We're taking on a metal-gear digital servo for radio-controlled cars and small robot kits: one shaft that turns to the angle the receiver asks for. The customer is a large kit maker who takes about 50,000 a year and reopens the price every spring. Ours has to cost no more than 8 dollars to make, with arms and lead, or we lose money by the second round.

At 6 V they want 0.51 N m at stall, 400 degrees per second unloaded and 90 degrees each way, drawing no more than 6 W. It should hold 0.9 kg hung 19 mm from the axis. Free play at the shaft should stay under 1.5 degrees, or the cars wander. Use is dry hobby use in short bursts, but linkages do jam, and that mustn't burn it out. Keep it under 32 g with plug and arms.

Their chassis is already tooled. The body drops through a 32.5 x 17.3 mm opening and hangs from lugs on rubber grommets, in four 4.4 mm holes on 38.8 x 8.2 mm centres. There's 25 mm of room below the lugs' underside and 18 mm above it, with an arm and its screw fitted. Arms go on a 20-tooth, 4.9 mm spline with an M2.5 screw. Pack a two-sided and a one-sided arm with 1.5 mm link holes from 7 to 19 mm out, and one for the robots with holes at 12.5 and 16.5 mm. The receiver has three 0.64 mm square pins at 2.54 mm pitch, supplies 4.8 to 6 V and sends pulses of 0.5 to 2.5 ms. The lead must reach 200 mm.

# The design

**What the shaft has to do**

The hung load needs 0.9 × 9.81 × 0.019 = 0.168 N m, a third of the stall torque. Stall therefore sizes the teeth, and holding sizes the heat. The worst side pull comes with the link in the innermost hole: 0.51 / 0.007 = 73 N, high up on the arm.

The opening allows a body 32 x 16.8 mm, with 0.25 mm of air all round. Walls of 1.1 mm leave 29.8 x 14.6 mm inside. Nearly every choice below follows from that width.

**A motor that fits and a ratio to suit it**

A round brushed motor, 13 mm across and 14 mm long, fits upright at one end. On 6 V it runs at 15,000 rpm and gives 3.5 mN m at 1 A, which is the full 6 W. A coreless motor would start faster, but the price aim rules it out and nothing in the brief needs it.

With gears at an estimated 65% efficiency, the ratio must be 0.51 / (0.0035 × 0.65) = 224. The speed is then 15,000 × 6 / 224 = 401 degrees per second.

**Four meshes on three axes**

The last mesh carries 0.51 N m and gets module 0.4. Its 34-tooth wheel is 14.1 mm across and fills the width, so with a 10-tooth pinion it gives 3.4:1. That leaves 66:1. Two more meshes would need 8.1:1 each, or 73 teeth on a 9-tooth pinion: 22 mm at module 0.3, far too wide. Three do it, at 38:9, 38:9 and 37:10.

With every gear on its own axis in a row, the centre distances alone add up to 29.95 mm, more than the room is long. So the gears double up. The output stands at x = -7.6 mm from the middle. The first and third gears share a pin at 1.2. The second gear runs at 8.25, directly above the motor, on a short pin that stands on a hood over the motor pinion. Its wheel is hollow like a hat and turns round the hood with 0.3 mm of air. Wheels that pass each other stand at least 0.45 mm apart.

**Where steel is needed and where brass will do**

The tooth force at the output is 0.51 / 0.0068 = 75 N. One mesh back it is about 30 N, and before that 9 N. I estimate root stresses at stall of 370 MPa in the output gear, 420 in the third wheel and 170 in the second.

The third wheel is therefore 42CrMo4, and the second and third pinions are case-hardened C10C. Their ends must stay soft for staking. The first and second wheels, the first pinion and the motor pinion stay in brass, mostly free-cutting, which keeps the price down. All are turned from bar and hobbed. Each wheel is broached to grip the cut-down teeth of its pinion, whose end is staked over it. A smooth press fit would have to carry the torque by friction alone.

**One piece for wheel, shaft and spline**

A turned and hobbed output gear looks natural, but the spline's full-depth flutes end less than 6 mm above the wheel, and a hob 12 mm across would run into it. A separate shaft adds a joint at the highest torque. I choose metal injection moulding in 420 stainless steel, hardened after machining. Teeth, spline, stop lug and sensor slot come from the mould, and turning and tapping follow. At 50,000 a year the tool pays, which serves the price aim.

**Holding the shaft upright**

The bearings' centres are 6.7 mm apart, and the link pulls 6.8 mm above the upper one. With the tooth force added, the upper bearing carries up to 171 N and the lower 130 N. A plain bore in the plastic, 5 x 2 mm, would rub at 17 MPa and soon add play. Two 5 x 8 x 2 ball bearings carry the shaft instead. Their fixed seats in the case see about 13 and 17 MPa.

One ring of each is pressed on the case. The output gear slides in the other, so the cover lifts off without a puller.

**Sensing the angle, and stopping**

A linear potentiometer with 220 degrees of track hangs under the deck, on the output's own axis. Gearing it from another shaft would add backlash to the reading; a magnetic encoder costs more. A small nylon key joins it to the output gear, and its shaft end stays free of thrust.

A lug on the gear meets two blocks in the top cover at 95 degrees each way, just past the commanded travel. The contact is about 2.6 x 1.4 mm: 92 N / 3.6 mm² = 26 MPa at stall, under the 40 or so at which ABS yields.

**A case open from both sides**

Motor, sensor and board go in from below and most gears from above, so the case has three sections with the deck in the middle one. Four 1.6 x 23 mm screws run up through all of them and reach 4.5 mm into the top cover, where they form their own thread. Lips with 0.05 mm of play locate the top.

All three are moulded in ABS with half a degree of draft. They weigh an estimated 5.8 g; in aluminium they would weigh 2.6 times that and take the servo to 35 g or more. The lugs' underside is at 22 mm, level with the top cover's parting line.

**Board, lead and arms**

One board lies above the floor and hangs on the motor's soldered tags. A controller reads pulse and potentiometer and drives the motor through a transistor bridge. While the shaft is stalled it must cap the drive just below full, to keep motor and logic together within 6 W; that isn't in the model yet. After 2 s without motion it cuts the drive to a third. Current then falls to about 0.33 A and heat to a ninth, 0.7 W, while the torque left at 6 V, 0.17 N m, barely exceeds the hung load's.

Three 1.25 mm wires leave low at the output end through a soft strain relief. About 230 mm lies outside the case, ending in a bought plug. The sensor's wires rise in a loop, so that the board can lie beside the case for soldering.

The three arms are moulded in nylon, with sockets a push fit on the spline.

**Order of assembly and service**

1. Press the lower bush into the deck and set the short pin. Slide the first gear in from the side, then fit the centre pin and lower bearing.
2. Screw in the sensor at neutral, then the motor with its pinion.
3. Drop in the second gear, the output gear with its key, and the third gear, all greased.
4. Fit the top cover with its two bushes and bearing.
5. Solder the leads and the board, bring the strain relief to the wall, close the bottom and drive the screws.

For service the same four screws open the case, and the upper three gears lift out. The first lies under the lower bearing, so it can't be lifted out.

**Check against the brief**

- Stall torque: 0.51 N m calculated; to be tested, as it rests on the 65%. Losses in bridge and lead come off it, so the motor needs torque in hand.
- Speed: 401 degrees per second calculated, but probably missed as drawn; to be tested. Gear drag will cost more than the 0.3% in hand, so the motor must run faster with no less stall torque and no more current.
- Travel: met, 90 degrees each way, with stops at 95.
- Power: missed as drawn; to be tested once capped. At full drive the stalled motor would draw 6 V × 1 A = 6 W, and the logic adds about 0.03 W, just over the limit on paper. The controller must therefore cap the drive while the shaft is stalled, and brake before reversing, which at full speed draws nearly double. On paper 99.7% is enough: 6 × 0.997² + 0.03 = 5.99 W, and the stall torque still rounds to 0.51 N m; but motors differ by more than that, so the cap must be set from their measured draw and the torque tested with it.
- Holding 0.9 kg at 19 mm: to be tested. The load needs 0.168 N m; the reduced drive gives 0.17 at 6 V and only about 0.14 at 4.8 V. Both figures take the gear losses off, as for lifting, while a sinking load has to overcome them. With no friction at all, the drive at 4.8 V would still hold 0.0035 × 0.8 × 224 / 3 = 0.21 N m.
- Free play: to be tested. Tooth gaps give 0.5 degrees; with play on the pins I estimate 0.9. The moulds must hold the gear centres to 0.02 mm.
- Jamming: to be tested. There is no heat sensor. The winding's temperature must be measured in repeated jams, and the cut made earlier if needed.
- Mass: estimated 26 to 31 g; to be weighed.
- Opening, holes and spline: met, with 32 x 16.8 mm in 32.5 x 17.3, 4.4 mm holes on 38.8 x 8.2 mm centres, and 20 teeth on 4.9 mm. The strain relief stands 3.65 mm past the end wall, so the servo goes in lead first, and the relief has to bend, which is to be tried.
- Height: met, 22 mm of 25 below the lugs' underside and 16.1 mm of 18 above it with arm and screw.
- Arms: met, with 1.5 mm holes at 7 to 19 mm, and at 12.5 and 16.5.
- Plug: met, three sockets for 0.64 mm pins at 2.54 mm.
- Supply and pulses: to be tested, as they rest on the board and its controller's program.
- Lead: met, about 230 mm against 200.
- Cost: not costed; it must be quoted against the 8 dollars before release. The iron-core motor, potentiometer, moulded output gear, ABS case and brass light gears serve it.

Some weak spots stay open. The output teeth see an estimated 1350 MPa on their flanks at stall, too much for steady duty; a wear run must show whether they stand hobby bursts or need more width. A run into the stops at full speed can dent them, so the blocks must be sized for that blow. At 171 and 130 N both bearings are probably past their static rating, so they may run roughly after a hard jam on the innermost hole; larger ones are needed. There is no seal against water, and with the power off only friction holds the shaft.

design.py (build123d, millimetres) builds the pieces and their assembly, and ends with product, the parts list, where each made piece names the folder of its shop programs. Its other words: bodies: what moves as one, the first standing still; joins: how the copies of a body hold; joints: a tree, each at 0 in the pose drawn; flexible: thin and springy; couples: gears, screws, belts and cables; cables: drawn only; order: each copy with the way it comes from, and how far; show: about six seconds of the product at work; set: formed after fitting; beside: lies by the product; in_place: wound, tied or threaded where it sits; yearly: how many are made in a year; spec: the ratings, loads, sizes and flows of such a product; drives: what moves each axis; tools: tool points with their payload. Part 1 of 2:

FILE: design.py
"""Digital metal-gear RC servo, mini case 32 x 16.8 x 30.2: one output axis, four spur meshes, 224:1."""

import math

from build123d import *


UP = (Align.CENTER, Align.CENTER, Align.MIN)
DOWN = (Align.CENTER, Align.CENTER, Align.MAX)

# Case. Its three sections share one origin, the middle of the base.
CASE_L, CASE_W, CASE_R = 32, 16.8, 0.8
WALL, INSIDE_R = 1.1, 0.3
DRAFT = 0.5
SEAM_LOW, SEAM_HIGH, SEAM_BREAK = 7.7, 19.7, 0.12
SHOULDER_Z, STEP_Z, CROWN_Z = 28.9, 29.5, 30.2
PLINTH_R, PLINTH_END = 7.7, 15.4
CROWN_END, CROWN_BLEND = 13.3, 0.8
RINGS = [(10.8, 30.5), (9.2, 30.9)]  # diameter, top
SHAFT_HOLE = 5.4
LABEL_X, LABEL_L, LABEL_W, LABEL_R, LABEL_T = 7.3, 6.6, 11, 1, 0.1
LABEL_PLAY, LABEL_RECESS = 0.5, 0.1
NOTCH, NOTCH_H, NOTCH_R = 3.8, 1.2, 1.2

# Mounting tabs: four open holes for servo grommets
TAB_SPAN, TAB_W, TAB_Z, TAB_T, TAB_R, TAB_BLEND = 44, 15.6, 22, 2.2, 0.4, 0.4
MOUNT_X, MOUNT_Y, MOUNT_D, MOUNT_SLOT = 38.8, 8.2, 4.4, 2.5
GUSSET_L, GUSSET_H, GUSSET_T, GUSSET_R = 2, 1.6, 0.9, 4

# Case screws, posts and lips
SCREW_X, SCREW_Y, POST_R = 14.1, 6.5, 1.8
SCREW_D, SCREW_CLEAR, SCREW_PILOT, SCREW_PITCH = 1.6, 1.8, 1.25, 0.6
SCREW_HEAD_D, SCREW_HEAD_H = 2.8, 0.7
CASE_SCREW_L, POT_SCREW_L, PILOT_SPARE = 23, 4, 0.7
LIP_H, LIP_PLAY, LIP_T, LIP_L, END_LIP_L, LIP_X = 0.7, 0.05, 1, 3.6, 7, 9.9
SIDE_LIP_H = 1.8  # the side lips clock the top cover before the gear pins reach its bushes
TONGUE_X, TONGUE_L, TONGUE_LAP = 10.8, 2.4, 0.45

# Gear train: module, pinion teeth, wheel teeth, backlash; the pinions are shifted out and the wheels in
MESH_1 = MESH_2 = (0.3, 9, 38, 0.06)
MESH_3 = (0.3, 10, 37, 0.04)
MESH_4 = (0.4, 10, 34, 0.04)  # the last two meshes run down to 0.06 under their centres; the moulds are gauged to 0.02
PINION_SHIFT, PRESSURE_ANGLE = 0.4, 20
TIP_CUT = 0.15  # in modules: the pinions' teeth are shortened to a land of about half a module
PINION_BACKLASH = 0.01  # the wheel takes the rest
OUTPUT_X = (CASE_W - CASE_L) / 2
CENTRE_X = OUTPUT_X + MESH_4[0] * (MESH_4[1] + MESH_4[2]) / 2
MOTOR_X = CENTRE_X + MESH_3[0] * (MESH_3[1] + MESH_3[2]) / 2
RATIO = math.prod(wheel / pinion for _, pinion, wheel, _ in (MESH_1, MESH_2, MESH_3, MESH_4))

# Gears, greased on teeth and pins: underside and height
GREASE_GAP = 0.05  # under each gear; with the gap above, each pin has 0.2 of end float
PINION_1_Z, PINION_1_H, WHEEL_1_H = 19.8, 2.85, 0.8
PINION_1_CHAMFER = 0.3  # its free end clears the output gear's teeth when it floats up
WHEEL_2_Z, WHEEL_2_FACE, WHEEL_2_H = 21.25, 1, 4.1
HAT_D, HAT_BORE, HAT_WEB = 7.8, 6.2, 1.5
PINION_2_H = 3.9
PINION_3_H, WHEEL_3_H = 4.95, 1.3
MOTOR_PINION_Z, MOTOR_PINION_H, MOTOR_PINION_PRESS = 19.6, 1.4, 0.015
STUB_1, STUB_2, STUB_3 = 2.9, 3.2, 4.3  # the pinions' teeth are cut down to these where the wheels sit
STUB_PRESS, STAKE_H, STAKE_LAP = 0.06, 0.15, 0.2  # the cut-down teeth bite like a knurl, and their ends are staked over the wheel
EDGE, LEAD_IN, GEAR_LEAD_IN = 0.1, 0.3, 0.2
WHEEL_1_Z = PINION_1_Z + STAKE_H
PINION_2_Z = WHEEL_2_Z + WHEEL_2_H - HAT_WEB - STAKE_H
PINION_3_Z = PINION_1_Z + PINION_1_H + GREASE_GAP
WHEEL_3_Z = PINION_3_Z + PINION_3_H - STAKE_H - WHEEL_3_H

# Gear pins, captive between the deck and the top cover, and their knurled bushes
PIN_D, PIN_PLAY, CENTRE_PIN_L, SHORT_PIN_L = 1.2, 0.02, 10.5, 6.8  # the hardened pinions' bores stay as reamed, too fine to grind
BUSH_D, BUSH_BORE, BUSH_L, BUSH_PRESS = 4, 1.21, 1.35, 0.03
BUSH_NOSE_D, BUSH_NOSE = 2.4, 0.15  # the gears' ends run on this nose; the third wheel's rim passes beside it
LOW_BUSH_Z, HIGH_BUSH_Z = PINION_1_Z - GREASE_GAP - BUSH_L, 27.75

# Bearings MR85
BEARING_BORE, BEARING_D, BEARING_W = 5, 8, 2
INNER_RING_D, OUTER_RING_BORE = 5.8, 7
LOW_BEARING_Z, HIGH_BEARING_Z = 21.2, 27.9
BEARING_RELIEF = 0.1
# One ring of each is pressed on a full round seat of the case; the output gear slides in the other two and lifts out
COVER_SEAT_D, SPIGOT_D = BEARING_D - 0.06, BEARING_BORE + 0.04
GEAR_SEAT_D, JOURNAL_D = BEARING_D + 0.01, BEARING_BORE - 0.01
OUTPUT_FLOAT = 0.15

# Output gear: the 20-tooth, 4.9 mm spline of mini servo horns, tapped M2.5
SPLINE_D, SPLINE_TEETH, SPLINE_TOP, SPLINE_L, SPLINE_CHAMFER = 4.9, 20, 35, 3.5, 0.3
SPLINE_ROOT_D, FLUTE_DEPTH, FLUTE_LAND, FLUTE_ANGLE, FLUTE_RUN_OUT = 4.35, 0.3, 0.1, 90, 0.6
HORN_THREAD, HORN_PITCH, HORN_THREAD_L, TAP_DRILL_L = 2.5, 0.45, 5, 6
DRILL_POINT = 0.3
OUTPUT_WHEEL_Z, OUTPUT_FACE, OUTPUT_HUB_D, OUTPUT_NECK_D = 22.75, 3, 10, 5.7
OUTPUT_ROOT_R = 0.15  # the mould rounds these tooth roots, as the hob does those of the other gears
OUTPUT_CORE_D, OUTPUT_CORE_Z = 2.4, 27.2  # the neck is cored over the sensor's shaft, which takes no thrust
LUG_R, LUG_REACH, LUG_W, LUG_TOP = 4.2, 6.9, 1.6, 27.5  # the stop lug stands over teeth that never come into mesh
TRAVEL, OVERTRAVEL = 90, 5  # the controller ends the travel; the stop blocks stand beyond it

# Sensor key
KEY_L, KEY_W, KEY_H, KEY_Z, KEY_PRESS, KEY_GATE_FLAT = 5.4, 3.6, 1.6, 23.5, 0.08, 0.3
KEY_PLAY, KEY_RIB_R, KEY_RIB_PRESS = 0.1, 0.4, 0.04

# Inside of the top cover
CEILING_Z, VAULT_Z, VAULT_R, VAULT_END = 27.9, 29, 6.2, 12
BEARING_BOSS_D, BUSH_BOSS_D = 10, 6
STOP_L, STOP_Y, STOP_Z, STOP_CLEAR = 5.2, 4.2, 26.1, 0.4
STOP_CORE_X, STOP_CORE_Y, STOP_CORE_D = 3.5, 6.3, 1.2

# Deck of the middle case
DECK_T = 1.1
HOOD_D, HOOD_ROOF_Z, HOOD_TOP, HOOD_GAP = 5.6, 21.2, 22.1, 6.2
PIN_BOSS_D, PILOT_PLAY, POCKET_PLAY = 3.2, 0.1, 0.3
SPIGOT_SHOULDER_D, SPIGOT_GAP, SPIGOT_HOLE, SPIGOT_PAD_D = 6.2, 6.1, 2.6, 10
CRADLE_X, CRADLE_Y, CRADLE_Z = 3.4, 5, 10

# Motor 13 x 14
MOTOR_D, MOTOR_L, MOTOR_FACE_Z, MOTOR_CAP = 13, 14, 17.7, 1.5
MOTOR_BOSS_D, MOTOR_BOSS_H, MOTOR_SHAFT_D, MOTOR_SHAFT_L = 4, 1.2, 1, 3.3
MOTOR_SCREW_Y, MOTOR_SCREW_L, MOTOR_THREAD_L, MOTOR_PITCH = 4.5, 4, 2.6, 0.35
MOTOR_TAG_Y, MOTOR_TAG_W, MOTOR_TAG_T, MOTOR_TAG_L = 4.6, 1, 0.3, 1.7
MOTOR_RPM, MOTOR_STALL, EFFICIENCY = 15000, 0.0035, 0.65

# Potentiometer
POT_Z, POT_D, POT_H, POT_PLATE_T = 13.8, 7.6, 3.6, 0.8
POT_SCREW_Y, POT_EAR_D = 5.5, 3.2
POT_BUSH_D, POT_BUSH_H = 3.4, 1.1
POT_SHAFT_D, POT_FLAT, POT_FLAT_L, POT_SHAFT_TOP = 2, 1.5, 1.8, 25
POT_LUG_X, POT_LUG_PITCH, POT_LUG_L = -2, 1.8, 1.5

# Control board
BOARD_Z, BOARD_T, BOARD_L, BOARD_W, BOARD_CORNER = 2.8, 0.8, 28.6, 14, 3.7
BOARD_MOTOR_HOLE, TAG_HOLE, LEDGE_PLAY = 4.4, 1.3, 0.4
LEAD_HOLE, LEAD_PAD_X, LEAD_PAD_PITCH = 0.8, -9.6, 1.8
SENSOR_HOLE, SENSOR_PAD_X, SENSOR_PAD_Y, SENSOR_PAD_PITCH = 0.6, -7, 4.2, 1.5

# Lead and strain relief
WIRE_D, SENSOR_WIRE_D = 1.25, 0.7
RELIEF_Z = 6.4
SLOT_W, SLOT_H = 3 * WIRE_D + 0.05, WIRE_D - 0.15  # it is stretched onto the lead and grips it
FLANGE_W, FLANGE_H, FLANGE_T, COLLAR_T = 6, 3.6, 1.2, 0.7  # the collar stands off the wall on a step
SLEEVE_W, SLEEVE_H, SLEEVE_L, SLEEVE_TAPER = 5.6, 3.2, 2.4, 7
NECK_W, NECK_H, NECK_SQUEEZE, INNER_FLANGE_T, RELIEF_PLAY = 5.1, 2.6, 0.2, 0.8, 0.05

# Plug: three ways at 2.54 mm for 0.64 mm square pins (JR / universal servo plug)
PLUG_L, PLUG_W, PLUG_T, PLUG_PITCH, PLUG_BEVEL = 14, 7.9, 2.6, 2.54, 0.6
CAVITY, CAVITY_L, PIN_ENTRY = 1.9, 13, 1
WINDOW_X, WINDOW_L, WINDOW_W = 9.4, 1.6, 1.5
CONTACT_L, CONTACT_BOX_L, PLUG_PIN = 11, 5.5, 0.64
PLUG_PLACE = Location(Plane(origin=(-33.6, -15.1, 5.5), x_dir=(0.24, 0.96, -0.08), z_dir=(0.92, -0.2, 0.33)))

# Twist tie
TIE_W, TIE_T, TIE_LOOP_W, TIE_LOOP_H, TIE_LOOP_R, TIE_TAIL = 4.4, 0.15, 6.2, 4.6, 1.2, 7
TIE_CORE, TIE_AT, TIE_HEADING = 0.5, (-22.1, -31.2), -38

HORN_HUB_D, HORN_H, HORN_ARM_T, HORN_TIP_D = 7.6, 4.9, 1.8, 4.6
HORN_SOCKET, HORN_BORE, HORN_RECESS_D, HORN_RECESS = 3.3, 2.7, 5.2, 0.6
HORN_PRESS, HORN_LEAD_IN = 0.02, 0.6  # a push fit, so much tight on each flank
LINK_HOLE, LINK_FIRST, LINK_PITCH, LINK_COUNT = 1.5, 7, 3, 5
SHORT_HOLES, SHORT_REACH, SHORT_NOSE = (12.5, 16.5), 19, 5
SHORT_PAD_L, SHORT_PAD_W, SHORT_RIB_T, SHORT_RIB_H = 8.4, 5.6, 1, 0.8
HORN_SCREW_L, HORN_SCREW_HEAD_D, HORN_SCREW_HEAD_H = 5, 5, 2.1
KIT_PLACE = Location((-14, 19, 0), (0, 0, 126))
KIT_PITCH = 9.5

CORNERS = [(sx * SCREW_X, sy * SCREW_Y) for sx in (-1, 1) for sy in (-1, 1)]
TONGUE_Y = CASE_W / 2 - WALL + TONGUE_LAP - LIP_T / 2
LEAD_PADS = [(LEAD_PAD_X, -k * LEAD_PAD_PITCH) for k in (-1, 0, 1)]
SENSOR_PADS = [(SENSOR_PAD_X, SENSOR_PAD_Y + k * SENSOR_PAD_PITCH) for k in (-1, 0, 1)]
MOTOR_PADS = [(MOTOR_X, k * MOTOR_TAG_Y) for k in (-1, 1)]


def level(z):
    return Plane.XY.offset(z)


def top_edges(builder, z):
    return builder.edges().filter_by_position(Axis.Z, z - 1e-4, z + 1e-4)


def tip_diameter(module, teeth, shift, backlash):
    return module * (teeth + 2 + 2 * shift - 2 * TIP_CUT * (shift > 0))


def wheel_of(mesh):
    return mesh[0], mesh[2], -PINION_SHIFT, mesh[3] - PINION_BACKLASH


def pinion_of(mesh):
    return mesh[0], mesh[1], PINION_SHIFT, PINION_BACKLASH


def gear_outline(module, teeth, shift, backlash):
    """Involute spur teeth, with one tooth on +x."""
    pressure = math.radians(PRESSURE_ANGLE)
    pitch_r = module * teeth / 2
    base_r, root_r = pitch_r * math.cos(pressure), pitch_r - module * (1.25 - shift)
    tip_r = tip_diameter(module, teeth, shift, backlash) / 2
    thickness = module * (math.pi / 2 + 2 * shift * math.tan(pressure)) - backlash

    def half_angle(r):
        roll = math.acos(min(base_r / r, 1))
        return thickness / (2 * pitch_r) + math.tan(pressure) - pressure - math.tan(roll) + roll

    def at(r, turn):
        return r * math.cos(turn), r * math.sin(turn)

    start_r, step = max(base_r, root_r), 2 * math.pi / teeth
    radii = (start_r, (start_r + tip_r) / 2, tip_r)
    with BuildLine() as tooth:
        for side in (-1, 1):
            ThreePointArc(*[at(r, side * half_angle(r)) for r in radii])
            if start_r > root_r:
                Line(*[at(r, side * half_angle(r)) for r in (root_r, start_r)])
        ThreePointArc(*[at(tip_r, k * half_angle(tip_r)) for k in (-1, 0, 1)])
        ThreePointArc(at(root_r, half_angle(root_r)), at(root_r, step / 2), at(root_r, step - half_angle(root_r)))
    return Face(Wire([edge.rotate(Axis.Z, 360 * k / teeth) for k in range(teeth) for edge in tooth.edges()]))


def flute_section(tight=0.0):
    """The vee between two teeth of the spline, on +x."""
    half = math.radians(FLUTE_ANGLE / 2)
    root = SPLINE_ROOT_D / 2 - tight
    land = FLUTE_LAND / 2 + tight * (1 - math.sin(half)) / math.cos(half)
    mouth = land + FLUTE_DEPTH * math.tan(half)
    return Face(Wire.make_polygon([(root, -land), (root + FLUTE_DEPTH, -mouth), (root + FLUTE_DEPTH, mouth), (root, land)]))


def spline_outline(tight=0.0):
    with BuildSketch() as spline:
        Circle(SPLINE_D / 2 - tight)
        with PolarLocations(0, SPLINE_TEETH):
            add(flute_section(tight), mode=Mode.SUBTRACT)
    return spline.sketch


def serration_points(mesh, stub_d):
    """Corners of the toothed hole that grips a pinion's cut-down teeth."""
    module, teeth, shift, _ = pinion_of(mesh)
    outer_r, inner_r = (stub_d - STUB_PRESS) / 2, serration_pilot(mesh) / 2
    half = module * (math.pi / 2 + 2 * shift * math.tan(math.radians(PRESSURE_ANGLE))) / (module * teeth)
    corners = [(inner_r, -1.08 * half), (outer_r, -0.9 * half), (outer_r, 0), (outer_r, 0.9 * half), (inner_r, 1.08 * half)]
    return [(r * math.cos(k * 2 * math.pi / teeth + a), r * math.sin(k * 2 * math.pi / teeth + a)) for k in range(teeth) for r, a in corners]


def serration_pilot(mesh):
    module, teeth, shift, _ = pinion_of(mesh)
    return math.ceil(module * (teeth - 2.5 + 2 * shift) * 10 + 0.5) / 10


def drafted(sketch, z, depth, angle=DRAFT):
    """A prism that has the sketch's size at z and narrows away from it (a negative angle: widens); a negative depth runs down."""
    with BuildPart() as prism:
        with BuildSketch(level(z)):
            add(sketch)
        extrude(amount=depth)
        sides = [face for face in prism.faces() if abs(face.normal_at().Z) < 0.01]
        draft(sides, Plane((0, 0, z), z_dir=(0, 0, math.copysign(1, depth))), angle)
    return prism.part


def case_plan():
    with BuildSketch() as plan:
        RectangleRounded(CASE_L, CASE_W, CASE_R)
    return plan.sketch


def room(mouth, end):
    """Inside of a case section, from its open side to its floor, with the four screw posts standing in the corners."""
    with BuildSketch() as plan:
        Rectangle(CASE_L - 2 * WALL, CASE_W - 2 * WALL)
        with GridLocations(2 * (SCREW_X + WALL), 2 * (SCREW_Y + WALL), 2, 2):
            RectangleRounded(2 * (POST_R + WALL), 2 * (POST_R + WALL), POST_R, mode=Mode.SUBTRACT)
        fillet([v for v in plan.vertices() if abs(v.X) > SCREW_X + WALL / 2 or abs(v.Y) > SCREW_Y + WALL / 2], INSIDE_R + 0.1)
    with BuildPart() as hollow:
        add(drafted(plan.sketch, mouth, end - mouth))
        fillet(top_edges(hollow, end), INSIDE_R)
    return hollow.part


def nose_outline(radius, end, corner):
    """Round about the output at one end, square with small corners at the other."""
    with BuildSketch() as outline:
        with Locations((OUTPUT_X, 0)):
            Circle(radius)
            Rectangle(end - OUTPUT_X, 2 * radius, align=(Align.MIN, Align.CENTER))
        fillet(outline.vertices().group_by(Axis.X)[-1], corner)
    return outline.sketch


def drafted_hole(d, z, depth):
    """A cored hole that is d across at its far end and widens toward its mouth at z; a negative depth runs down."""
    mouth = d + 2 * abs(depth) * math.tan(math.radians(DRAFT))
    way = Plane((0, 0, z), z_dir=(0, 0, math.copysign(1, depth)))
    return Solid.make_cone(mouth / 2, d / 2, abs(depth), way)


def lead_in(d, z, way, size=0.2):
    """The chamfer at the mouth of a hole that runs up (way 1) or down (-1) from z."""
    return Solid.make_cone(d / 2 + size, d / 2, size, Plane((0, 0, z), z_dir=(0, 0, way)))


def drilled(d, depth):
    """A blind hole down from the origin, with the drill's point under its depth."""
    with BuildPart() as hole:
        with BuildSketch(Plane.XZ):
            Polygon((0, 0), (0, -depth - DRILL_POINT * d), (d / 2, -depth), (d / 2, 0), align=None)
        revolve(axis=Axis.Z)
    return hole.part


def make_top_cover():
    with BuildPart() as cover:
        # shell, widest at the underside of the tabs
        add(drafted(case_plan(), TAB_Z, SHOULDER_Z - TAB_Z))
        add(drafted(case_plan(), TAB_Z, SEAM_HIGH - TAB_Z))
        fillet(top_edges(cover, SHOULDER_Z), 0.25)
        chamfer(top_edges(cover, SEAM_HIGH), SEAM_BREAK)
        # plinth, crown and the rings round the shaft
        with BuildSketch(level(SHOULDER_Z)):
            add(nose_outline(PLINTH_R, PLINTH_END, 0.6))
        extrude(amount=STEP_Z - SHOULDER_Z)
        fillet(top_edges(cover, STEP_Z), 0.25)
        with BuildPart() as crown:
            with BuildSketch(level(SHOULDER_Z)):
                add(nose_outline(PLINTH_R, CROWN_END, 1.2))
            extrude(amount=CROWN_Z - SHOULDER_Z)
            chamfer(top_edges(crown, CROWN_Z), CROWN_Z - STEP_Z)
            fillet(top_edges(crown, CROWN_Z) + top_edges(crown, STEP_Z), CROWN_BLEND)
        for d, top in RINGS:
            with Locations((OUTPUT_X, 0, CROWN_Z)):
                Cylinder(d / 2, top - CROWN_Z, align=UP)
            fillet(top_edges(cover, top), 0.15)
        with BuildSketch(level(CROWN_Z)):
            with Locations((LABEL_X, 0)):
                RectangleRounded(LABEL_L + LABEL_PLAY, LABEL_W + LABEL_PLAY, 0.2)
        extrude(amount=-LABEL_RECESS, mode=Mode.SUBTRACT)
        # mounting tabs, blended into the end walls, and their rounded gussets
        with BuildPart() as tabs:
            with BuildSketch(level(TAB_Z)) as fork:
                RectangleRounded(TAB_SPAN, TAB_W, TAB_R)
                with GridLocations(MOUNT_X, MOUNT_Y, 2, 2):
                    Circle(MOUNT_D / 2, mode=Mode.SUBTRACT)
                with GridLocations(TAB_SPAN, MOUNT_Y, 2, 2):
                    Rectangle(TAB_SPAN - MOUNT_X, MOUNT_SLOT, mode=Mode.SUBTRACT)
                fillet([v for v in fork.vertices() if abs(abs(abs(v.Y) - MOUNT_Y / 2) - MOUNT_SLOT / 2) < 1e-4], 0.3)
            extrude(amount=TAB_T)
            fillet(top_edges(tabs, TAB_Z + TAB_T), 0.2)
        root, foot = CASE_L / 2 - 0.1, TAB_Z + TAB_T
        with BuildSketch(Plane.XZ):
            with Locations((root, foot)):
                Rectangle(TAB_BLEND + 0.05, TAB_BLEND, align=(Align.MIN, Align.MIN))
                with Locations((TAB_BLEND + 0.05, TAB_BLEND)):
                    Circle(TAB_BLEND, mode=Mode.SUBTRACT)
            mirror(about=Plane.YZ)
        extrude(amount=TAB_W / 2 - 0.25, both=True)
        with BuildPart() as gussets:
            with BuildSketch(Plane.XZ):
                with BuildLine():
                    rise = Polyline((root + GUSSET_L, foot), (root + GUSSET_L, foot - WALL), (root - WALL / 2, foot - WALL),
                                    (root - WALL / 2, foot + GUSSET_H), (root, foot + GUSSET_H))
                    RadiusArc(rise @ 0, rise @ 1, GUSSET_R)
                make_face()
                mirror(about=Plane.YZ)
            extrude(amount=GUSSET_T / 2, both=True)
            fillet(gussets.edges().filter_by(GeomType.CIRCLE), 0.25)
        # gear room with its vault, and the bosses of bearing and bushes, tied by a rib
        add(room(SEAM_HIGH, CEILING_Z), mode=Mode.SUBTRACT)
        with BuildSketch(level(CEILING_Z)):
            add(nose_outline(VAULT_R, VAULT_END, 1))
            with Locations((CENTRE_X, 0), (MOTOR_X, 0)):
                Circle(BUSH_BOSS_D / 2, mode=Mode.SUBTRACT)
            with Locations((OUTPUT_X, 0)):
                Circle(BEARING_BOSS_D / 2, mode=Mode.SUBTRACT)
                Rectangle(VAULT_END - OUTPUT_X, WALL, align=(Align.MIN, Align.CENTER), mode=Mode.SUBTRACT)
        extrude(amount=VAULT_Z - CEILING_Z, mode=Mode.SUBTRACT)
        # two stop blocks, joined to roof and side wall; the lug meets each with its whole flank
        with BuildSketch(level(STOP_Z)):
            with Locations((OUTPUT_X, STOP_Y)):
                Rectangle(STOP_L, TAB_W / 2 - STOP_Y, align=(Align.MIN, Align.MIN))
            with Locations((OUTPUT_X, 0)):
                Rectangle(2 * CASE_W, LUG_W, rotation=-TRAVEL - OVERTRAVEL, mode=Mode.SUBTRACT)
            with Locations((CENTRE_X, 0)):
                Circle(tip_diameter(*wheel_of(MESH_3)) / 2 + STOP_CLEAR, mode=Mode.SUBTRACT)
            mirror(about=Plane.XZ)
        extrude(amount=VAULT_Z - STOP_Z)
        with Locations(*[(OUTPUT_X + STOP_CORE_X, y, STOP_Z) for y in (-STOP_CORE_Y, STOP_CORE_Y)]):
            Cylinder(STOP_CORE_D / 2, SHOULDER_Z - WALL / 2 - STOP_Z, align=UP, mode=Mode.SUBTRACT)
        # seats of the bearing and the bushes, and the screws' pilot holes
        with Locations((OUTPUT_X, 0, HIGH_BEARING_Z)):
            Cylinder(COVER_SEAT_D / 2, BEARING_W, align=UP, mode=Mode.SUBTRACT)
            Cylinder(OUTER_RING_BORE / 2, BEARING_W + BEARING_RELIEF, align=UP, mode=Mode.SUBTRACT)
            Cylinder(SHAFT_HOLE / 2, RINGS[-1][1] - HIGH_BEARING_Z, align=UP, mode=Mode.SUBTRACT)
            add(lead_in(COVER_SEAT_D, 0, 1, LEAD_IN), mode=Mode.SUBTRACT)
        with Locations((CENTRE_X, 0, CEILING_Z), (MOTOR_X, 0, CEILING_Z)):
            Cylinder((BUSH_D - BUSH_PRESS) / 2, HIGH_BUSH_Z + BUSH_L - CEILING_Z, align=UP, mode=Mode.SUBTRACT)
            add(lead_in(BUSH_D - BUSH_PRESS, 0, 1, 0.15), mode=Mode.SUBTRACT)
        with Locations(*CORNERS):
            add(drafted_hole(SCREW_PILOT, SEAM_HIGH, SHOULDER_Z - WALL - SEAM_HIGH), mode=Mode.SUBTRACT)
            add(lead_in(SCREW_PILOT, SEAM_HIGH, 1, 0.3), mode=Mode.SUBTRACT)
    return cover.part


def make_middle_case():
    deck_z = SEAM_HIGH - DECK_T
    with BuildPart() as case:
        add(drafted(case_plan(), SEAM_LOW, SEAM_HIGH - SEAM_LOW))
        chamfer(top_edges(case, SEAM_LOW), SEAM_BREAK)
        # room for motor and sensor, with the motor's cradle and seat and the sensor's bosses
        add(room(SEAM_LOW, deck_z), mode=Mode.SUBTRACT)
        with BuildSketch(mode=Mode.PRIVATE) as cradle:
            with Locations((CRADLE_X, CRADLE_Y)):
                Rectangle(WALL + 0.1, TAB_W / 2 - CRADLE_Y, align=(Align.CENTER, Align.MIN))
        rib = drafted(cradle.sketch, deck_z, CRADLE_Z - deck_z)
        add([rib, rib.mirror(Plane.XZ)])
        with Locations((MOTOR_X, 0)):
            add(drafted_hole(MOTOR_D + POCKET_PLAY, SEAM_LOW, MOTOR_FACE_Z - SEAM_LOW), mode=Mode.SUBTRACT)
        with BuildSketch(level(MOTOR_FACE_Z)):
            with Locations((MOTOR_X, 0)):
                SlotCenterToCenter(2 * MOTOR_SCREW_Y, 2 * POST_R, rotation=90)
                Circle(HOOD_D / 2)
            with Locations((OUTPUT_X, 0)):
                Circle(SPIGOT_PAD_D / 2)
        extrude(amount=deck_z - MOTOR_FACE_Z)
        # boss of the centre pin's bush; its floor ends at the motor's pocket, so that air lies between motor and boss
        with Locations((CENTRE_X, 0, LOW_BUSH_Z)):
            Cylinder(BUSH_BOSS_D / 2, deck_z - LOW_BUSH_Z, align=UP)
        with BuildSketch(level(LOW_BUSH_Z)):
            with Locations((CENTRE_X, 0)):
                Circle(BUSH_BOSS_D / 2)
            with Locations((MOTOR_X - (MOTOR_D + POCKET_PLAY) / 2, 0)):
                Rectangle(MOTOR_D, MOTOR_D, align=(Align.MIN, Align.CENTER), mode=Mode.SUBTRACT)
        extrude(amount=-WALL)
        with Locations((CENTRE_X, 0, MOTOR_FACE_Z)):
            Box(CENTRE_X - OUTPUT_X, WALL, deck_z - MOTOR_FACE_Z, align=(Align.MAX, Align.CENTER, Align.MIN))
        with BuildSketch(mode=Mode.PRIVATE) as bosses:
            with Locations((OUTPUT_X, POT_SCREW_Y)):
                Circle(POT_EAR_D / 2)
                Rectangle(POT_EAR_D, TAB_W / 2 - POT_SCREW_Y, align=(Align.CENTER, Align.MIN))
        boss = drafted(bosses.sketch, POT_Z, deck_z - POT_Z, -DRAFT)
        add([boss, boss.mirror(Plane.XZ)])
        # tongues that enter the bottom cover, each on a pad of the side wall
        with BuildSketch(mode=Mode.PRIVATE) as pad:
            with Locations((TONGUE_X + WALL / 2, TONGUE_Y)):
                Rectangle(TONGUE_L + WALL, LIP_T)
        rib = drafted(pad.sketch, SEAM_LOW, deck_z - SEAM_LOW, -DRAFT)
        add([rib, rib.mirror(Plane.XZ), rib.mirror(Plane.YZ), rib.rotate(Axis.Z, 180)])
        with BuildSketch(level(SEAM_LOW)):
            with GridLocations(2 * TONGUE_X, 2 * TONGUE_Y, 2, 2):
                Rectangle(TONGUE_L, LIP_T)
        extrude(amount=-LIP_H)
        chamfer(top_edges(case, SEAM_LOW - LIP_H), 0.2)
        # lips that locate the top cover
        with BuildPart() as lips:
            with Locations((0, 0, SEAM_HIGH)):
                with GridLocations(2 * LIP_X, CASE_W - 2 * (WALL + LIP_PLAY) - WALL, 2, 2):
                    Box(LIP_L, WALL, SIDE_LIP_H, align=UP)
                with GridLocations(CASE_L - 2 * (WALL + LIP_PLAY) - LIP_T, 0, 2, 1):
                    Box(LIP_T, END_LIP_L, LIP_H, align=UP)
            chamfer(top_edges(lips, SEAM_HIGH + SIDE_LIP_H) + top_edges(lips, SEAM_HIGH + LIP_H), LEAD_IN)
        # spigot of the lower bearing, on a shoulder with a flat that clears the first wheel
        with BuildSketch(level(SEAM_HIGH)):
            with Locations((OUTPUT_X, 0)):
                Circle(SPIGOT_SHOULDER_D / 2)
            with Locations((CENTRE_X, 0)):
                Rectangle(2 * SPIGOT_GAP, CASE_W, mode=Mode.SUBTRACT)
        extrude(amount=LOW_BEARING_Z - SEAM_HIGH)
        with Locations((OUTPUT_X, 0, LOW_BEARING_Z)):
            Cylinder(SPIGOT_D / 2, BEARING_W - BEARING_RELIEF, align=UP)
        chamfer(top_edges(case, LOW_BEARING_Z + BEARING_W - BEARING_RELIEF), LEAD_IN)
        with Locations((OUTPUT_X, 0, MOTOR_FACE_Z)):
            Cylinder((POT_BUSH_D + PILOT_PLAY) / 2, POT_BUSH_H, align=UP, mode=Mode.SUBTRACT)
            add(drafted_hole(SPIGOT_HOLE, 0, LOW_BEARING_Z + BEARING_W - MOTOR_FACE_Z), mode=Mode.SUBTRACT)
            add(lead_in(POT_BUSH_D + PILOT_PLAY, 0, 1), mode=Mode.SUBTRACT)
        # hood over the motor pinion, open toward gear 1; it carries the short pin
        with BuildSketch(level(SEAM_HIGH)):
            with Locations((MOTOR_X, 0)):
                Circle(HOOD_D / 2)
            with Locations((CENTRE_X, 0)):
                Rectangle(2 * HOOD_GAP, CASE_W, mode=Mode.SUBTRACT)
        extrude(amount=HOOD_TOP - SEAM_HIGH)
        with Locations((MOTOR_X, 0, HOOD_ROOF_Z)):
            Cylinder(PIN_BOSS_D / 2, PINION_2_Z - GREASE_GAP - HOOD_ROOF_Z, align=UP)
        with Locations((MOTOR_X, 0, MOTOR_FACE_Z)):
            Cylinder((MOTOR_BOSS_D + PILOT_PLAY) / 2, HOOD_ROOF_Z - MOTOR_FACE_Z, align=UP, mode=Mode.SUBTRACT)
            add(lead_in(MOTOR_BOSS_D + PILOT_PLAY, 0, 1), mode=Mode.SUBTRACT)
        with Locations((MOTOR_X, 0, PINION_2_Z - GREASE_GAP)):
            Cylinder(BUSH_BORE / 2, PINION_2_Z - GREASE_GAP - HOOD_TOP, align=DOWN, mode=Mode.SUBTRACT)
            add(lead_in(BUSH_BORE, 0, -1), mode=Mode.SUBTRACT)
        with Locations((CENTRE_X, 0)):
            with Locations((0, 0, LOW_BUSH_Z)):
                Cylinder((BUSH_D - BUSH_PRESS) / 2, BUSH_L, align=UP, mode=Mode.SUBTRACT)
            add(lead_in(BUSH_D - BUSH_PRESS, SEAM_HIGH, -1, 0.15), mode=Mode.SUBTRACT)
        # screw holes
        with Locations(*[(MOTOR_X, y, MOTOR_FACE_Z) for y in (-MOTOR_SCREW_Y, MOTOR_SCREW_Y)]):
            Cylinder(SCREW_CLEAR / 2, SEAM_HIGH - MOTOR_FACE_Z, align=UP, mode=Mode.SUBTRACT)
        with Locations(*[(OUTPUT_X, y) for y in (-POT_SCREW_Y, POT_SCREW_Y)]):
            add(drafted_hole(SCREW_PILOT, POT_Z, POT_SCREW_L - POT_PLATE_T + PILOT_SPARE), mode=Mode.SUBTRACT)
        with Locations(*CORNERS):
            for seam in (SEAM_LOW, SEAM_HIGH):
                add(drafted_hole(SCREW_CLEAR, seam, (SEAM_LOW + SEAM_HIGH) / 2 - seam), mode=Mode.SUBTRACT)
    return case.part


def make_bottom_cover():
    with BuildPart() as cover:
        add(drafted(case_plan(), SEAM_LOW, -SEAM_LOW))
        # recessed corners for the screw heads
        with BuildSketch():
            with GridLocations(CASE_L, CASE_W, 2, 2):
                RectangleRounded(2 * NOTCH, 2 * NOTCH, NOTCH_R)
        extrude(amount=NOTCH_H, mode=Mode.SUBTRACT)
        fillet(top_edges(cover, 0), 0.2)
        # tray; the board hangs on the motor's tags, and a ledge over each recess catches it in a knock
        add(room(SEAM_LOW, WALL), mode=Mode.SUBTRACT)
        with BuildSketch(level(NOTCH_H)):
            with GridLocations(CASE_L, CASE_W, 2, 2):
                RectangleRounded(2 * (NOTCH + WALL), 2 * (NOTCH + WALL), NOTCH_R + WALL)
            Rectangle(CASE_L - WALL, CASE_W - WALL, mode=Mode.INTERSECT)
        extrude(amount=BOARD_Z - LEDGE_PLAY - NOTCH_H)
        with BuildSketch(level(NOTCH_H)):
            with GridLocations(CASE_L, CASE_W, 2, 2):
                RectangleRounded(2 * (NOTCH + WALL), 2 * (NOTCH + WALL), NOTCH_R + WALL)
                RectangleRounded(2 * NOTCH, 2 * NOTCH, NOTCH_R, mode=Mode.SUBTRACT)
            Rectangle(CASE_L - WALL, CASE_W - WALL, mode=Mode.INTERSECT)
        extrude(amount=WALL - NOTCH_H)
        with BuildSketch(level(SEAM_LOW)):
            with GridLocations(2 * TONGUE_X, 2 * TONGUE_Y, 2, 2):
                Rectangle(TONGUE_L + 2 * LIP_PLAY, LIP_T + 2 * LIP_PLAY)
        extrude(amount=-LIP_H - 0.1, mode=Mode.SUBTRACT)
        with Locations((-CASE_L / 2, 0, SEAM_LOW)):
            Box(2 * WALL + 1, NECK_W, NECK_H, align=DOWN, mode=Mode.SUBTRACT)
        with Locations(*CORNERS):
            add(drafted_hole(SCREW_CLEAR, SEAM_LOW, NOTCH_H - SEAM_LOW), mode=Mode.SUBTRACT)
    return cover.part


def make_label():
    with BuildPart() as label:
        with BuildSketch():
            RectangleRounded(LABEL_L, LABEL_W, LABEL_R)
        extrude(amount=LABEL_T)
    return label.part


def output_profile():
    """Outline of the output gear's shaft and hub as (radius, height), from the spline's end down to the hub's face."""
    def z(height):
        return height - LOW_BEARING_Z

    seat_top, shoulder = z(HIGH_BEARING_Z + BEARING_W), z(HIGH_BEARING_Z - OUTPUT_FLOAT)
    return [(SPLINE_D / 2 - SPLINE_CHAMFER, z(SPLINE_TOP)), (SPLINE_D / 2, z(SPLINE_TOP) - SPLINE_CHAMFER), (SPLINE_D / 2, seat_top + LEAD_IN),
            (JOURNAL_D / 2, seat_top), (JOURNAL_D / 2, shoulder), (OUTPUT_NECK_D / 2, shoulder), (OUTPUT_NECK_D / 2, z(OUTPUT_WHEEL_Z)),
            (OUTPUT_HUB_D / 2, z(OUTPUT_WHEEL_Z)), (OUTPUT_HUB_D / 2, 0)]


def make_output_gear():
    """Origin: the underside of the hub."""
    profile = output_profile()
    top, wheel_z = profile[0][1], OUTPUT_WHEEL_Z - LOW_BEARING_Z
    with BuildPart() as gear:
        with BuildSketch(Plane.XZ):
            Polygon((0, 0), *profile[::-1], (0, top), align=None)
        revolve(axis=Axis.Z)
        # teeth and stop lug
        with BuildSketch(level(wheel_z)) as teeth:
            add(gear_outline(*wheel_of(MESH_4)))
            fillet(teeth.vertices().group_by(SortBy.DISTANCE)[0], OUTPUT_ROOT_R)
        extrude(amount=OUTPUT_FACE)
        with BuildSketch(level(wheel_z + OUTPUT_FACE)) as lug:
            with Locations((-LUG_R, 0)):
                Rectangle(LUG_REACH - LUG_R, LUG_W, align=(Align.MAX, Align.CENTER))
            fillet(lug.vertices(), EDGE)
        extrude(amount=LUG_TOP - OUTPUT_WHEEL_Z - OUTPUT_FACE)
        # the spline's flutes, each running out to a point, and the thread of the horn screw
        with BuildPart(mode=Mode.PRIVATE) as flute:
            slope = Vector(FLUTE_DEPTH, 0, -FLUTE_RUN_OUT)
            extrude(flute_section(), SPLINE_L, dir=(0, 0, 1))
            extrude(flute_section(), slope.length, dir=slope)
        with Locations((0, 0, top - SPLINE_L)):
            with PolarLocations(0, SPLINE_TEETH):
                add(flute.part, mode=Mode.SUBTRACT)
        with Locations((0, 0, top)):
            Cylinder(HORN_THREAD / 2, HORN_THREAD_L, align=DOWN, mode=Mode.SUBTRACT)
            add(drilled(HORN_THREAD - HORN_PITCH, TAP_DRILL_L), mode=Mode.SUBTRACT)
            add(lead_in(HORN_THREAD, 0, -1, EDGE), mode=Mode.SUBTRACT)
        # seat of the lower bearing, slot for the sensor key and the core above it
        Cylinder(GEAR_SEAT_D / 2, BEARING_W, align=UP, mode=Mode.SUBTRACT)
        Cylinder(OUTER_RING_BORE / 2, BEARING_W + BEARING_RELIEF, align=UP, mode=Mode.SUBTRACT)
        add(lead_in(GEAR_SEAT_D, 0, 1, LEAD_IN), mode=Mode.SUBTRACT)
        with BuildSketch():
            SlotOverall(KEY_L, KEY_W, rotation=90)
        extrude(amount=KEY_Z + KEY_H - LOW_BEARING_Z, mode=Mode.SUBTRACT)
        add(drafted_hole(OUTPUT_CORE_D, 0, OUTPUT_CORE_Z - LOW_BEARING_Z), mode=Mode.SUBTRACT)
    return gear.part


def pinion_profile(mesh, height, stub_d=None, grip=0.0):
    """Outline of a pinion as (radius, height); the stub is at the top, staked over a wheel that is grip thick."""
    tip_r = tip_diameter(*pinion_of(mesh)) / 2
    if not stub_d:
        return [(tip_r - EDGE, height), (tip_r, height - EDGE), (tip_r, 0)]
    head_r, neck = stub_d / 2 + STAKE_LAP, height - STAKE_H
    return [(head_r, height), (head_r, neck), (stub_d / 2, neck), (stub_d / 2, neck - grip), (tip_r, neck - grip), (tip_r, 0)]


def pinion(mesh, profile, bore, end_chamfer=0.0):
    height = profile[0][1]
    with BuildPart() as gear:
        with BuildSketch(Plane.XZ):
            Polygon((bore / 2, 0), *profile[::-1], (bore / 2, height), align=None)
        revolve(axis=Axis.Z)
        if end_chamfer:
            chamfer(top_edges(gear, 0).filter_by(GeomType.CIRCLE).sort_by(SortBy.RADIUS)[-1], end_chamfer)
        with BuildSketch():
            Circle(2 * profile[-1][0])
            add(gear_outline(*pinion_of(mesh)), mode=Mode.SUBTRACT)
        extrude(amount=height, mode=Mode.SUBTRACT)
        add([lead_in(bore, 0, 1, GEAR_LEAD_IN), lead_in(bore, height, -1, GEAR_LEAD_IN)], mode=Mode.SUBTRACT)
    return gear.part


MOTOR_PINION = (MESH_1, pinion_profile(MESH_1, MOTOR_PINION_H), MOTOR_SHAFT_D - MOTOR_PINION_PRESS)
PINION_1 = (MESH_2, pinion_profile(MESH_2, PINION_1_H, STUB_1, WHEEL_1_H), PIN_D + PIN_PLAY, PINION_1_CHAMFER)
PINION_2 = (MESH_3, pinion_profile(MESH_3, PINION_2_H, STUB_2, HAT_WEB), PIN_D + PIN_PLAY)
PINION_3 = (MESH_4, pinion_profile(MESH_4, PINION_3_H, STUB_3, WHEEL_3_H), PIN_D + PIN_PLAY)


def make_motor_pinion():
    return pinion(*MOTOR_PINION)


def make_pinion_1():
    return pinion(*PINION_1)


def make_pinion_2():
    return pinion(*PINION_2)


def make_pinion_3():
    return pinion(*PINION_3)


def flat_wheel(mesh, height, pinion_mesh, stub_d):
    with BuildPart() as wheel:
        with BuildSketch():
            add(gear_outline(*wheel_of(mesh)))
            Polygon(*serration_points(pinion_mesh, stub_d), align=None, mode=Mode.SUBTRACT)
        extrude(amount=height)
        add(lead_in(serration_pilot(pinion_mesh), height, -1, GEAR_LEAD_IN), mode=Mode.SUBTRACT)
    return wheel.part


def make_wheel_1():
    return flat_wheel(MESH_1, WHEEL_1_H, MESH_2, STUB_1)


def make_wheel_2():
    """Shaped like a hat, to pass over the hood of the motor pinion."""
    with BuildPart() as wheel:
        with BuildSketch():
            add(gear_outline(*wheel_of(MESH_2)))
        extrude(amount=WHEEL_2_FACE)
        Cylinder(HAT_D / 2, WHEEL_2_H, align=UP)
        Cylinder(HAT_BORE / 2, WHEEL_2_H - HAT_WEB, align=UP, mode=Mode.SUBTRACT)
        with BuildSketch():
            Polygon(*serration_points(MESH_3, STUB_2), align=None)
        extrude(amount=WHEEL_2_H, mode=Mode.SUBTRACT)
        add(lead_in(serration_pilot(MESH_3), WHEEL_2_H, -1, GEAR_LEAD_IN), mode=Mode.SUBTRACT)
    return wheel.part


def make_wheel_3():
    return flat_wheel(MESH_3, WHEEL_3_H, MESH_4, STUB_3)


def make_pin_bush():
    """The nose is at the top, countersunk to catch the pin."""
    with BuildPart() as bush:
        Cylinder(BUSH_D / 2, BUSH_L - BUSH_NOSE, align=UP)
        chamfer(top_edges(bush, 0), EDGE)
        Cylinder(BUSH_NOSE_D / 2, BUSH_L, align=UP)
        Hole(BUSH_BORE / 2)
        add(lead_in(BUSH_BORE, BUSH_L, -1, LEAD_IN), mode=Mode.SUBTRACT)
    return bush.part


def pin(d, length):
    with BuildPart() as dowel:
        Cylinder(d / 2, length, align=UP)
        chamfer(dowel.edges().filter_by(GeomType.CIRCLE), d / 10)
    return dowel.part


def make_centre_pin():
    return pin(PIN_D, CENTRE_PIN_L)


def make_short_pin():
    return pin(PIN_D, SHORT_PIN_L)


def ring(bore, outside, seat):
    """A bearing's ring, with its corners broken on the seat's diameter."""
    with BuildPart() as race:
        Cylinder(outside / 2, BEARING_W, align=UP)
        Hole(bore / 2)
        chamfer([edge for edge in race.edges().filter_by(GeomType.CIRCLE) if abs(2 * edge.radius - seat) < 1e-4], EDGE)
    return race.part


def make_bearing_inner_ring():
    return ring(BEARING_BORE, INNER_RING_D, BEARING_BORE)


def make_bearing_outer_ring():
    with BuildPart() as race:
        add(ring(OUTER_RING_BORE, BEARING_D, BEARING_D))
        with Locations((0, 0, 0.3)):
            Cylinder(OUTER_RING_BORE / 2, BEARING_W - 0.6, align=UP)
        Hole(INNER_RING_D / 2 + 0.02)
    return race.part


def key_socket(wider=0.0):
    """The D of the sensor's shaft, with its flat toward +y."""
    with BuildSketch() as socket:
        Circle((POT_SHAFT_D + KEY_PLAY) / 2 + wider)
        with Locations((0, POT_FLAT - POT_SHAFT_D / 2 + wider)):
            Rectangle(KEY_L, KEY_L, align=(Align.CENTER, Align.MIN), mode=Mode.SUBTRACT)
    return socket.sketch


def make_sensor_key():
    """Tight in the gear's slot by its four corners. It slips on the sensor's shaft, one way only, and a small rib holds flat against flat."""
    with BuildPart() as key:
        with BuildSketch():
            SlotOverall(KEY_L + KEY_PRESS, KEY_W + KEY_PRESS, rotation=90)
        extrude(amount=KEY_H)
        chamfer(top_edges(key, KEY_H), LEAD_IN)
        Box(KEY_W - KEY_PLAY, KEY_L - 2 * KEY_GATE_FLAT, KEY_H, align=UP, mode=Mode.INTERSECT)
        with BuildSketch():
            add(key_socket())
            with Locations((0, KEY_RIB_PRESS - POT_SHAFT_D / 2 - KEY_RIB_R)):
                Circle(KEY_RIB_R, mode=Mode.SUBTRACT)
        extrude(amount=KEY_H, mode=Mode.SUBTRACT)
        extrude(key_socket(LEAD_IN), 2 * LEAD_IN, taper=40, mode=Mode.SUBTRACT)
    return key.part


def make_motor():
    """Origin: the front face of the can."""
    with BuildPart() as motor:
        Cylinder(MOTOR_D / 2, MOTOR_L - MOTOR_CAP, align=DOWN)
        fillet(top_edges(motor, 0), 0.6)
        Cylinder(MOTOR_D / 2 - 0.3, MOTOR_L, align=DOWN)
        Cylinder(MOTOR_BOSS_D / 2, MOTOR_BOSS_H, align=UP)
        with Locations((0, 0, -MOTOR_L)):
            Cylinder(MOTOR_BOSS_D / 2, MOTOR_BOSS_H, align=DOWN)
            with GridLocations(0, 2 * MOTOR_TAG_Y, 1, 2):
                Box(MOTOR_TAG_W, MOTOR_TAG_T, MOTOR_TAG_L, align=DOWN)
        with GridLocations(0, 2 * MOTOR_SCREW_Y, 1, 2):
            Cylinder(SCREW_D / 2, MOTOR_THREAD_L, align=DOWN, mode=Mode.SUBTRACT)
        Hole(MOTOR_SHAFT_D / 2 + 0.02)
    return motor.part


def make_motor_shaft():
    """Its rear end comes through the rear bearing, and stands on the anvil while the pinion is pressed on."""
    with BuildPart() as shaft:
        with Locations((0, 0, MOTOR_SHAFT_L)):
            Cylinder(MOTOR_SHAFT_D / 2, MOTOR_SHAFT_L + MOTOR_L + MOTOR_BOSS_H, align=DOWN)
        chamfer(top_edges(shaft, MOTOR_SHAFT_L), EDGE)
    return shaft.part


def make_potentiometer():
    """Origin: the upper face of its base plate."""
    with BuildPart() as pot:
        with BuildSketch():
            Circle(POT_D / 2)
            SlotCenterToCenter(2 * POT_SCREW_Y, POT_EAR_D, rotation=90)
            with GridLocations(0, 2 * POT_SCREW_Y, 1, 2):
                Circle(SCREW_CLEAR / 2, mode=Mode.SUBTRACT)
        extrude(amount=-POT_PLATE_T)
        Cylinder(POT_D / 2, POT_H, align=UP)
        Cylinder(POT_BUSH_D / 2, POT_H + POT_BUSH_H, align=UP)
        with Locations((POT_LUG_X, 0, -POT_PLATE_T)):
            with GridLocations(0, POT_LUG_PITCH, 1, 3):
                Box(0.3, 1, POT_LUG_L, align=DOWN)
        Cylinder(POT_SHAFT_D / 2 + 0.02, POT_H + POT_BUSH_H, align=UP, mode=Mode.SUBTRACT)
    return pot.part


def make_potentiometer_shaft():
    length = POT_SHAFT_TOP - POT_Z
    with BuildPart() as shaft:
        with Locations((0, 0, GREASE_GAP)):
            Cylinder(POT_SHAFT_D / 2, length - GREASE_GAP, align=UP)
        chamfer(top_edges(shaft, length), 0.2)
        with Locations((0, POT_FLAT, length)):
            Box(POT_SHAFT_D, POT_SHAFT_D, POT_FLAT_L, align=DOWN, mode=Mode.SUBTRACT)
    return shaft.part


def board_corners(inset=0.0):
    x, y, c = BOARD_L / 2 - inset, BOARD_W / 2 - inset, BOARD_CORNER
    return [(x, c - y), (x, y - c), (x - c, y), (c - x, y), (-x, y - c), (-x, c - y), (c - x, -y), (x - c, -y)]


def make_control_board():
    with BuildPart() as board:
        with BuildSketch():
            Polygon(*board_corners(), align=None)
            for places, d in (([(MOTOR_X, 0)], BOARD_MOTOR_HOLE), (MOTOR_PADS, TAG_HOLE), (LEAD_PADS, LEAD_HOLE), (SENSOR_PADS, SENSOR_HOLE)):
                with Locations(*places):
                    Circle(d / 2, mode=Mode.SUBTRACT)
        extrude(amount=BOARD_T)
    return board.part


def make_strain_relief():
    """Origin: on the outer face of the case wall; the lead leaves toward -x."""
    neck_l = WALL + 2 * RELIEF_PLAY
    with BuildPart() as relief:
        for start, length, width, height, taper in (
            (0, FLANGE_T, SLEEVE_W, SLEEVE_H, 0),
            (FLANGE_T, SLEEVE_L, SLEEVE_W, SLEEVE_H, SLEEVE_TAPER),
            (-neck_l, neck_l, NECK_W, NECK_H + NECK_SQUEEZE, 0),
            (-neck_l - INNER_FLANGE_T, INNER_FLANGE_T, FLANGE_W, FLANGE_H, 0),
        ):
            with BuildSketch(Plane.YZ.offset(-start)):
                RectangleRounded(width, height, 0.5)
            extrude(amount=length, dir=(-1, 0, 0), taper=taper)
        fillet(relief.edges().group_by(Axis.X)[0], 0.2)
        with BuildPart() as collar:
            with BuildSketch(Plane.YZ.offset(-FLANGE_T)):
                RectangleRounded(FLANGE_W, FLANGE_H, 0.5)
            extrude(amount=COLLAR_T)
            fillet(collar.edges().group_by(Axis.X)[0] + collar.edges().group_by(Axis.X)[-1], 0.15)
        with BuildSketch(Plane.YZ):
            SlotOverall(SLOT_W, SLOT_H)
        extrude(amount=FLANGE_T + SLEEVE_L, both=True, mode=Mode.SUBTRACT)
    return relief.part

def make_plug_housing():
    """Origin: the middle of the rear face; the mouth is at +x, the latch windows at +z."""
    with BuildPart() as plug:
        Box(PLUG_L, PLUG_W, PLUG_T, align=(Align.MIN, Align.CENTER, Align.CENTER))
        with BuildSketch(Plane.YZ.offset(PLUG_L)):
            with Locations((-PLUG_W / 2, -PLUG_T / 2), (PLUG_W / 2, -PLUG_T / 2)):
                RegularPolygon(PLUG_BEVEL, 4)
        extrude(amount=-2 * PLUG_L / 3, mode=Mode.SUBTRACT)
        with GridLocations(0, PLUG_PITCH, 1, 3):
            Box(CAVITY_L, CAVITY, CAVITY, align=(Align.MIN, Align.CENTER, Align.CENTER), mode=Mode.SUBTRACT)
            Box(PLUG_L, PIN_ENTRY, PIN_ENTRY, align=(Align.MIN, Align.CENTER, Align.CENTER), mode=Mode.SUBTRACT)
            with Locations((WINDOW_X, 0, 0)):
                Box(WINDOW_L, WINDOW_W, PLUG_T, align=UP, mode=Mode.SUBTRACT)
    return plug.part


def make_plug_contact():
    """A crimp barrel, a box socket for a 0.64 mm pin and a lance that catches in the housing's window."""
    with BuildPart() as contact:
        with BuildSketch(Plane.YZ.offset(CAVITY_L)):
            Rectangle(CAVITY - 0.05, CAVITY - 0.05)
            Rectangle(PLUG_PIN, PLUG_PIN, mode=Mode.SUBTRACT)
        extrude(amount=-CONTACT_BOX_L)
        with BuildSketch(Plane.YZ.offset(CAVITY_L - CONTACT_L)):
            Circle(CAVITY / 2 - 0.1)
            Circle(WIRE_D / 2, mode=Mode.SUBTRACT)
        extrude(amount=CONTACT_L - CONTACT_BOX_L)
        with BuildSketch(Plane.XZ):
            heel = WINDOW_X - WINDOW_L / 2 + 0.05
            Polygon((heel, CAVITY / 2 - 0.1), (heel + WINDOW_L - 0.1, CAVITY / 2 - 0.1), (heel, PLUG_T / 2), align=None)
        extrude(amount=WINDOW_W / 3, both=True)
    return contact.part


def make_twist_tie():
    """Origin: on the floor under the bundle, which runs along x."""
    with BuildPart() as tie:
        with BuildSketch(Plane.YZ):
            with Locations((0, TIE_LOOP_H / 2)):
                RectangleRounded(TIE_LOOP_W, TIE_LOOP_H, TIE_LOOP_R)
                RectangleRounded(TIE_LOOP_W - 2 * TIE_T, TIE_LOOP_H - 2 * TIE_T, TIE_LOOP_R - TIE_T, mode=Mode.SUBTRACT)
        extrude(amount=TIE_W / 2, both=True)
        # the twist, and the two tails that stand up from it, each with its core wire; the foil lies smooth
        for k, (x, y, width) in enumerate(((-0.8, -1.4, 2.6), (-1.1, -1.8, 2.2), (-1.4, -2.1, 2.8))):
            with BuildSketch(Plane((x, y, TIE_LOOP_H - TIE_T / 2 + k))):
                Ellipse(width / 2, 0.6, rotation=50 * k - 25)
        loft()
        for x, y, turn, length in ((-1.7, -2.4, 70, TIE_TAIL), (-1.3, -1.8, 60, TIE_TAIL - 0.7)):
            with Locations(Location((x, y, TIE_LOOP_H + 1.6), (0, 0, turn)) * Rot(-12, 0, 0) * Rot(0, 2 + 70 - turn, 0)):
                Box(TIE_W * 0.6, TIE_T, length, align=UP)
                Cylinder(TIE_CORE / 2, length, align=UP)
    return tie.part


def horn(arm, holes):
    """Origin: the outer face, on the floor; the socket fits the output spline."""
    with BuildPart() as lever:
        with BuildSketch():
            add(arm)
            with Locations(*[(x, 0) for x in holes]):
                Circle(LINK_HOLE / 2, mode=Mode.SUBTRACT)
        extrude(amount=HORN_ARM_T)
        with BuildSketch(level(HORN_ARM_T)):
            Circle(HORN_HUB_D / 2 - 0.1)
        extrude(amount=HORN_H - HORN_ARM_T, taper=1)
        with BuildSketch(level(HORN_H)):
            add(spline_outline(HORN_PRESS))
        extrude(amount=-HORN_SOCKET, mode=Mode.SUBTRACT)
        add(lead_in(SPLINE_ROOT_D - EDGE, HORN_H, -1, HORN_LEAD_IN), mode=Mode.SUBTRACT)
        Cylinder(HORN_RECESS_D / 2, HORN_RECESS, align=UP, mode=Mode.SUBTRACT)
        Hole(HORN_BORE / 2)
    return lever.part


def tapered_arm(sides):
    reach = LINK_FIRST + (LINK_COUNT - 1) * LINK_PITCH
    lean = math.asin((HORN_HUB_D - HORN_TIP_D) / 2 / reach)
    root, tip = Vector(math.sin(lean), math.cos(lean)) * HORN_HUB_D / 2, Vector(reach, 0) + Vector(math.sin(lean), math.cos(lean)) * HORN_TIP_D / 2
    with BuildSketch() as arm:
        Circle(HORN_HUB_D / 2)
        with PolarLocations(0, sides):
            Polygon((root.X, -root.Y), (tip.X, -tip.Y), (tip.X, tip.Y), (root.X, root.Y), align=None)
        with PolarLocations(reach, sides):
            Circle(HORN_TIP_D / 2)
    return arm.sketch


LINK_HOLES = [LINK_FIRST + k * LINK_PITCH for k in range(LINK_COUNT)]


def make_double_horn():
    return horn(tapered_arm(2), LINK_HOLES + [-x for x in LINK_HOLES])


def make_single_horn():
    return horn(tapered_arm(1), LINK_HOLES)


def make_short_horn():
    with BuildSketch() as arm:
        Circle(HORN_HUB_D / 2)
        Rectangle(SHORT_REACH - SHORT_NOSE, HORN_HUB_D, align=(Align.MIN, Align.CENTER))
        with Locations((SHORT_REACH - SHORT_NOSE, 0)):
            Ellipse(SHORT_NOSE, HORN_HUB_D / 2)
    # a pad round the link holes, and a rib from it to the hub
    with BuildPart() as lever:
        add(horn(arm.sketch, SHORT_HOLES))
        with BuildSketch(level(HORN_ARM_T)):
            with Locations((sum(SHORT_HOLES) / 2, 0)):
                Ellipse(SHORT_PAD_L / 2, SHORT_PAD_W / 2)
                Rectangle(sum(SHORT_HOLES) / 2 - HORN_HUB_D / 2 + 0.5, SHORT_RIB_T, align=(Align.MAX, Align.CENTER))
            with Locations(*[(x, 0) for x in SHORT_HOLES]):
                Circle(LINK_HOLE / 2, mode=Mode.SUBTRACT)
        extrude(amount=SHORT_RIB_H)
    return lever.part


def pan_screw(d, length, head_d, head_h):
    """Cross-recessed pan head; origin under the head, shank toward -z."""
    with BuildPart() as screw:
        Cylinder(head_d / 2, head_h, align=UP)
        fillet(top_edges(screw, head_h), head_h / 2)
        Cylinder(d / 2, length, align=DOWN)
        chamfer(top_edges(screw, -length), d / 8)
        for plane in (Plane.XZ, Plane.YZ):
            with BuildSketch(plane):
                Polygon((-0.28 * head_d, head_h), (-d / 8, head_h / 4), (d / 8, head_h / 4), (0.28 * head_d, head_h), align=None)
            extrude(amount=d / 8, both=True, mode=Mode.SUBTRACT)
    return screw.part


def make_case_screw():
    return pan_screw(SCREW_D, CASE_SCREW_L, SCREW_HEAD_D, SCREW_HEAD_H)


def make_sensor_screw():
    return pan_screw(SCREW_D, POT_SCREW_L, SCREW_HEAD_D, SCREW_HEAD_H)


def make_motor_screw():
    return pan_screw(SCREW_D, MOTOR_SCREW_L, SCREW_HEAD_D, SCREW_HEAD_H)


def make_horn_screw():
    return pan_screw(HORN_THREAD, HORN_SCREW_L, HORN_SCREW_HEAD_D, HORN_SCREW_HEAD_H)


def meshed(angle, teeth, mate_teeth, right_teeth):
    """The angle at which a gear meshes with one that stands at angle; right_teeth are those of the one on the +x side."""
    return (180 * ((right_teeth + 1) % 2) - angle * teeth) / mate_teeth


GEAR_3_TURN = meshed(0, MESH_4[2], MESH_4[1], MESH_4[1])
GEAR_2_TURN = meshed(GEAR_3_TURN, MESH_3[2], MESH_3[1], MESH_3[1])
GEAR_1_TURN = meshed(GEAR_2_TURN, MESH_2[2], MESH_2[1], MESH_2[2])
MOTOR_TURN = meshed(GEAR_1_TURN, MESH_1[2], MESH_1[1], MESH_1[1])


def upright(x, z, turn=0.0, y=0.0):
    return Location((x, y, z), (0, 0, turn))


def inverted(x, z, turn=0.0, y=0.0):
    return upright(x, z, turn, y) * Rot(180, 0, 0)
